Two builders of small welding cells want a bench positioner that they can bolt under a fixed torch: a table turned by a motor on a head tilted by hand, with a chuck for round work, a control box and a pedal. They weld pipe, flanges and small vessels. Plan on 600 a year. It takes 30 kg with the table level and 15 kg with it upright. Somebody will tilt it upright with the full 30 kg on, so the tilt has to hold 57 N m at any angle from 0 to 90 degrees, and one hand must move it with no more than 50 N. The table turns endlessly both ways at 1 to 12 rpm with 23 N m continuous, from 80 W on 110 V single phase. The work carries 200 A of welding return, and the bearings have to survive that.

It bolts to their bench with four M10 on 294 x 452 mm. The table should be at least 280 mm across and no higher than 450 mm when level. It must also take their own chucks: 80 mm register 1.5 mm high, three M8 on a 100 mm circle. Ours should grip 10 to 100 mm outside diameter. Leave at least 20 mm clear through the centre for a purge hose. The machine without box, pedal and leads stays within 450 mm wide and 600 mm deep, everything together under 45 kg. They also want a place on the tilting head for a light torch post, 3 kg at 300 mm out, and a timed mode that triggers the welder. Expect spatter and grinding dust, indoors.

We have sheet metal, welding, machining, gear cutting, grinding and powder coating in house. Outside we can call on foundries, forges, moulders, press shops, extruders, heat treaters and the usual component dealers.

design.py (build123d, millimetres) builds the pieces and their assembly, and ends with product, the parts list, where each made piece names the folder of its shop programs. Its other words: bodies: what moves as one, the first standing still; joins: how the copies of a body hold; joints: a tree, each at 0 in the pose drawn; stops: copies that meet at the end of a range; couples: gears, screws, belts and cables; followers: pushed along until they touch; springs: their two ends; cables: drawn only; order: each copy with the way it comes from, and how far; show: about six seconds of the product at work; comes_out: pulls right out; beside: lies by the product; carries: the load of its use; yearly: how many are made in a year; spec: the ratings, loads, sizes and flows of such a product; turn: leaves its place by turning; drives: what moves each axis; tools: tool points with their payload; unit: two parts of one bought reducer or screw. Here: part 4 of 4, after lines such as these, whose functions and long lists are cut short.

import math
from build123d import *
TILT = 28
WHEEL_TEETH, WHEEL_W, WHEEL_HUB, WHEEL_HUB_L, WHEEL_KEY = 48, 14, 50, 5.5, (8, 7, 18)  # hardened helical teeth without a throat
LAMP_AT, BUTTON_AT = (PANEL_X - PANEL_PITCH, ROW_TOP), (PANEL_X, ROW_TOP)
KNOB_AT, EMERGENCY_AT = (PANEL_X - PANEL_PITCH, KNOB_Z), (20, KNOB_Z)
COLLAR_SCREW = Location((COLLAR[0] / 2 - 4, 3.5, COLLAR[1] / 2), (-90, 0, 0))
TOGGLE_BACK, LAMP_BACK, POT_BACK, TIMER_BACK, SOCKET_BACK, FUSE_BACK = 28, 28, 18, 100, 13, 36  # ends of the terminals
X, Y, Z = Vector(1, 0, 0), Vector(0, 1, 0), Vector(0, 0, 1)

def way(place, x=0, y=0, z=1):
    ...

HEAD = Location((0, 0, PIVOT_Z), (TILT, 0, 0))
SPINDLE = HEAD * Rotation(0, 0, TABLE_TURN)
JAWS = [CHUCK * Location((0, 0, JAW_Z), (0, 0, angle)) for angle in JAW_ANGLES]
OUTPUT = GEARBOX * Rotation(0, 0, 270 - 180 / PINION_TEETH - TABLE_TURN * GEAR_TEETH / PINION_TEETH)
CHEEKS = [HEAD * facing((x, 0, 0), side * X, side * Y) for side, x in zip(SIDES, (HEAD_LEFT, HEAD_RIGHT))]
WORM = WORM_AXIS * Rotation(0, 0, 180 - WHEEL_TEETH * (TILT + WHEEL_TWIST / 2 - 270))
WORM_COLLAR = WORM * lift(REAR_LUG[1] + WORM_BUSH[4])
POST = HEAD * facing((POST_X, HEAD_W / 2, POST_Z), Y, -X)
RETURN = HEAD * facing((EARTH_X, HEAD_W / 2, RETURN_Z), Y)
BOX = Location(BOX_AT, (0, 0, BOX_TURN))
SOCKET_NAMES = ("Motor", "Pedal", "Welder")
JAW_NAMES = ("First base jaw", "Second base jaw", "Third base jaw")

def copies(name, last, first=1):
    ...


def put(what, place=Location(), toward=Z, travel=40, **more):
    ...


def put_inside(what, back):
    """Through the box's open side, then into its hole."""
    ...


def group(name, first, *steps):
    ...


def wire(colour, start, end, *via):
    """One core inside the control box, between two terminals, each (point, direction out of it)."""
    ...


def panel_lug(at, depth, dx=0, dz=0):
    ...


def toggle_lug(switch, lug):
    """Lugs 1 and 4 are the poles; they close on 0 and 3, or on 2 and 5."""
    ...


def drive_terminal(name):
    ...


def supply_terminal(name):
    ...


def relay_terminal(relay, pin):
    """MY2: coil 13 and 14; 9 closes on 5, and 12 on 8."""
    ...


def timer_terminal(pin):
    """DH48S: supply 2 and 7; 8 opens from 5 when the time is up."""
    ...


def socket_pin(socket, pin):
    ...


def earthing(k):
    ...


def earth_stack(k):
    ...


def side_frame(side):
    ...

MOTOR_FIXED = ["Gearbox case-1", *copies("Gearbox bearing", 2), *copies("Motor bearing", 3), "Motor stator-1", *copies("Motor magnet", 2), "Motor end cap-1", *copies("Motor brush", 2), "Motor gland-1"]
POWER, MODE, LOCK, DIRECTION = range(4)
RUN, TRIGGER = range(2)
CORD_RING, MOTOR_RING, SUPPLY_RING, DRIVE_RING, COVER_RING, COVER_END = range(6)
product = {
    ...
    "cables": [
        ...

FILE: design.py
        wire("green", socket_pin(0, 0), earthing(MOTOR_RING), (0, 198, 126), (10, 210, 118)),
        wire("green", supply_terminal("PE"), earthing(SUPPLY_RING), (16, 172, 46), (9, 194, 62), (10, 212, 78)),
        wire("green", drive_terminal("PE"), earthing(DRIVE_RING), (-4, 122, 172), (0, 182, 176), (8, 210, 152)),
        wire("green", earthing(COVER_END), earthing(COVER_RING), (-36, 110, 180), (-40, 100, 130), (-36, 170, 138), (-6, 204, 140)),
        # Armature
        wire("red", drive_terminal("A+"), socket_pin(0, 1), (-2, 118, 156), (-14, 172, 124)),
        wire("black", drive_terminal("A-"), socket_pin(0, 2), (2, 124, 154), (-5, 172, 124)),
        # Speed and direction
        *[wire("grey", panel_lug(KNOB_AT, POT_BACK, 5 * k, 8), drive_terminal(name), (2 * k - 12, 90, 112), (2 * k - 10, 120 + 6 * k, 152)) for k, name in zip((-1, 0, 1), ("0V", "wiper", "5V"))],
        wire("grey", toggle_lug(DIRECTION, 0), drive_terminal("reverse"), (2, 60, 128), (-2, 128, 148)),
        wire("grey", toggle_lug(DIRECTION, 1), drive_terminal("common"), (3, 58, 135), (1, 142, 146)),
        # 24 V, and start by the pedal
        wire("orange", supply_terminal("+"), socket_pin(1, 1), (16, 171, 29), (0, 176, 44), (-16, 184, 72)),
        wire("white", supply_terminal("-"), relay_terminal(TRIGGER, 14), (16, 156, 37), (15, 130, 36)),
        wire("orange", toggle_lug(LOCK, 1), socket_pin(1, 1), (-18, 110, 105)),
        wire("black", socket_pin(1, 2), relay_terminal(RUN, 13), (-30, 160, 84), (-36, 122, 60)),
        # Latch: lock switch, reset button, mode switch, timer, and the run relay's own contact
        wire("black", toggle_lug(LOCK, 0), panel_lug(BUTTON_AT, LAMP_BACK, 0, -3), (-8, 48, 146)),
        wire("black", panel_lug(BUTTON_AT, LAMP_BACK, 0, 3), toggle_lug(MODE, 1), (-16, 52, 156)),
        wire("black", toggle_lug(MODE, 0), timer_terminal(5), (-24, 96, 90), (-16, 114, 62)),
        wire("black", toggle_lug(MODE, 2), timer_terminal(8), (-16, 98, 96), (-6, 115, 64)),
        wire("black", timer_terminal(5), relay_terminal(RUN, 9), (-28, 124, 42)),
        wire("black", relay_terminal(RUN, 5), relay_terminal(RUN, 13), (-43, 171, 30), (-44, 150, 30), (-43, 128, 30)),
        # The mode switch's second pole brings in the trigger relay and the timer, on auto only
        wire("black", relay_terminal(RUN, 5), toggle_lug(MODE, 4), (-36, 174, 72), (-32, 90, 118)),
        wire("black", toggle_lug(MODE, 5), relay_terminal(TRIGGER, 13), (-18, 76, 132), (-9, 120, 72)),
        wire("white", relay_terminal(RUN, 14), relay_terminal(TRIGGER, 14), (-6.5, 116, 35)),
        wire("black", relay_terminal(TRIGGER, 13), timer_terminal(7)),
        wire("white", relay_terminal(RUN, 14), timer_terminal(2), (-4, 121, 46)),
        # The run relay enables the drive; the trigger relay closes the welder's contact
        wire("yellow", relay_terminal(RUN, 12), drive_terminal("run"), (-16, 136, 134)),
        wire("yellow", relay_terminal(RUN, 8), drive_terminal("common"), (-18, 172, 134)),
        wire("black", relay_terminal(TRIGGER, 9), socket_pin(2, 0), (-12, 131, 66), (-14, 160, 72)),
        wire("black", relay_terminal(TRIGGER, 5), socket_pin(2, 1)),
    ],
    "order": [
        {"put": ["Foot-1"]}, *side_frame(0),
        put(copies("Tie rod", 3), toward=X), put(copies("Rod washer", 3), toward=-X), put(copies("Rod screw", 3), toward=-X),
        group("head", "Head deck-1", put("Head cheek-1", toward=-X), put("Head cheek-2", toward=X),
              put("Left trunnion-1", toward=-X), put(copies("Trunnion screw", 4), toward=-X), put("Right trunnion-1", toward=X), put(copies("Trunnion screw", 8, 5), toward=X),
              put("Wheel key-1", CHEEKS[1], X), put("Worm wheel-1", toward=X), put("Trunnion shim-1", toward=-X), put("Trunnion shim-2", toward=X),
              put("Bearing housing-1", HEAD, travel=70), put(copies("Housing screw", 4), HEAD),
              put([*MOTOR_FIXED, "Gearbox output-1", "Motor rotor-1"], HEAD, -Z, 110), put(copies("Gearbox washer", 4), HEAD), put(copies("Gearbox screw", 4), HEAD),
              put("Pinion key-1", OUTPUT, X, 12), put("Pinion-1", HEAD), put("Pinion washer-1", HEAD), put("Pinion screw-1", HEAD),
              group("spindle", "Spindle-1", put("Gear key-1", SPINDLE, X), put("Spindle gear-1", HEAD, -Z, 100), put(["Bearing outer ring-2", "Bearing inner ring-2"], HEAD, -Z, 90)),
              put("@spindle", HEAD, travel=110), put("Spacer-1", HEAD, -Z, 70), put(["Bearing outer ring-1", "Bearing inner ring-1"], HEAD, -Z), put("Locknut-1", HEAD, -Z),
              group("guard", "Gear guard-1", put("Guard lid-1", HEAD)), put("@guard", HEAD, travel=60), put(copies("Guard screw", 2), HEAD),
              *[{"put": [name], "path": [list(Vector(way(HEAD, *-Y)) * back), list(Vector(way(HEAD, *-Z)) * 60)]} for name, back in (("Earth insulator-1", 10), ("Braid end-2", 10), ("Earth bolt-1", 50))],
              *[put(name, RETURN) for name in ("Earth insulator-2", "Earth washer-2", "Earth disc spring-1", "Earth nut-3", "Earth washer-3", "Earth washer-4", "Earth nut-4")],
              put("Earth bush-1", HEAD, travel=70), put("Earth spring-1", HEAD, travel=60), group("shoe", "Earth shoe-1", put("Earth stud-1", HEAD, -Z)), put("@shoe", HEAD, travel=140),
              *[put(name, HEAD, -Z) for name in ("Earth nut-1", "Braid end-1", "Earth washer-1", "Earth nut-2")], put("Head cover-1", HEAD, -Z), put(copies("Head cover screw", 4), HEAD, -Z),
              group("post bracket", "Post plate-1", put(copies("Post rib", 2), POST)), put("@post bracket", POST), put(copies("Post washer", 4), POST), put(copies("Post screw", 4), POST)),
        put("@head", toward=X),
        group("right side", "Foot-2", *side_frame(1)), put("@right side", toward=X), put(copies("Rod washer", 6, 4), toward=X), put(copies("Rod screw", 6, 4), toward=X),
        group("worm", "Worm bracket-1", {"put": ["Worm bush-1"], "path": [[0, 15, 0], [-40, 0, 0]]}, {"put": ["Worm bush-2"], "path": [[0, -15, 0], [-40, 0, 0]]}, put("Worm bush-3", toward=Y),
              put(["Thrust race-1", "Thrust washer-1"], toward=-X), put("Worm-1", toward=-X), put("Worm shaft-1", toward=Y, travel=100), put("Worm pin-1", WORM, X),
              put("Worm collar-1", toward=Y, travel=130), put("Collar screw-1", WORM_COLLAR * COLLAR_SCREW), put("Hand wheel-1", toward=Y), put("Hand wheel pin-1", WORM, X)),
        {"put": ["@worm"], "path": [[0, 0, -20], [0, 130, 0]]}, put(copies("Bracket washer", 2), toward=X), put(copies("Bracket screw", 2), toward=X),
        group("hood", "Tilt hood-1", put(copies("Hood nut", 2), toward=-X), put("Hood side-1", toward=-X)), put("@hood", travel=140), put(copies("Hood screw", 2), toward=X),
        put("Table-1", HEAD), put(copies("Table screw", 6), HEAD),
        group("chuck", "Chuck body-1", put("Oiler-1", HEAD), *[put(f"{name}-1", jaw, X, 100) for name, jaw in zip(JAW_NAMES, JAWS)],
              group("scroll", "Scroll-1", put(copies("Chuck lever", 2), HEAD, -Z), put(copies("Lever screw", 4), HEAD, -Z)), put("@scroll", HEAD, -Z),
              put("Retainer-1", HEAD, -Z), put(copies("Retainer screw", 3), HEAD, -Z), put(copies("Top jaw", 3), HEAD), put(copies("Jaw screw", 6), HEAD)),
        put("@chuck", HEAD), put(copies("Chuck screw", 3), HEAD),
        group("control box", "Box chassis-1", put(copies("Clinch nut", 4), BOX, X, 10), {"put": copies("Clinch nut", 6, 5), "path": [[0, 0, -10], [-25, 0, 0], [0, 0, 40]]},
              put("Box floor-1", BOX, -Z), put(copies("Rubber foot", 4), BOX, -Z),
              *[put_inside([f"Toggle switch-{k}", f"Toggle lever-{k}"], 55) for k in range(1, 5)], put(copies("Toggle nut", 4), BOX, -Y),
              put(["Pilot lamp-1", "Lamp lens-1"], BOX, -Y), put(["Reset button-1", "Button cap-1"], BOX, -Y), put(copies("Panel nut", 2), BOX, Y, 30),
              put(["Emergency stop-1", "Emergency head-1"], BOX, -Y), put("Emergency nut-1", BOX, Y),
              put_inside(["Potentiometer-1", "Potentiometer shaft-1"], 40), put("Potentiometer nut-1", BOX, -Y), put(["Speed knob-1", "Knob cap-1"], BOX, -Y),
              put(["Timer-1", "Timer display-1", "Timer keys-1", "Timer cover-1"], BOX, -Y, 110), put("Timer clip-1", BOX, Y, 102),
              put("Fuse holder-1", BOX, Y), put("Panel nut-3", BOX, -Y), put_inside([f"{name} socket-1" for name in SOCKET_NAMES], -35), put(["Motor socket nut-1", *copies("Socket nut", 2)], BOX, Y),
              put("Cord gland-1", BOX, Y), put_inside(["Gland nut-1"], -30), put(copies("Earthing screw", 3), BOX, Y), *[put_inside([name], -35) for k in (1, 2, 3) for name in earth_stack(k)],
              put("Power supply-1", BOX, -X, 110), put(copies("Supply screw", 2), BOX, X),
              *[{"put": [f"Relay socket-{k}", f"Relay-{k}"], "path": [[0, 0, 12], list(Vector(way(BOX, *-X)) * 70)]} for k in (2, 1)], put(copies("Relay screw", 4), BOX, -Z), put(copies("Relay nut", 4), travel=10),
              put(["Drive case-1", "Drive board-1", "Drive power stage-1", "Drive terminals-1"], BOX, -X, 110), put(copies("Drive screw", 4), BOX, X),
              group("box cover", "Box cover-1", put("Cover stud-1", toward=-Z), *[put(name, toward=-Z, travel=12) for name in ("Cover stud washer-1", *earth_stack(4))], put("Handle-1"), put(copies("Handle screw", 2)), put(copies("Handle washer", 2), toward=-Z), put(copies("Handle nut", 2), toward=-Z)),
              put("@box cover", travel=210), put(copies("Box screw", 4), BOX, -X), put(copies("Box screw", 6, 5))),
        put("@control box", toward=-X), put([f"{name} plug-1" for name in SOCKET_NAMES], BOX, Y), put(["Pedal base-1", "Pedal tread-1"]), put("Mains plug-1"),
    ],
    "show": [
        {"move": {"scroll": -360}, "seconds": 1},
        {"move": {"scroll": 0}, "seconds": 0.8},
        {"move": {"hand wheel": -WHEEL_TEETH * (90 - TILT)}, "seconds": 1.2},
        {"move": {"hand wheel": WHEEL_TEETH * (TILT - 10), "pedal": 5}, "seconds": 1.2},
        {"move": {"turn": 216}, "seconds": 3, "steady": True},
    ],
    "carries": [{"on": copies("Top jaw", 3), "newtons": 300}],
    "beside": ["Box chassis-1"],
    "spec": {"grams": 39000, "volts": 110, "watts": 80, "mates": [["Table-1", "PCD 100"]], "loads": [{"joint": "tilt", "newton_metres": 57}, {"joint": "turn", "newton_metres": 23}]},
}
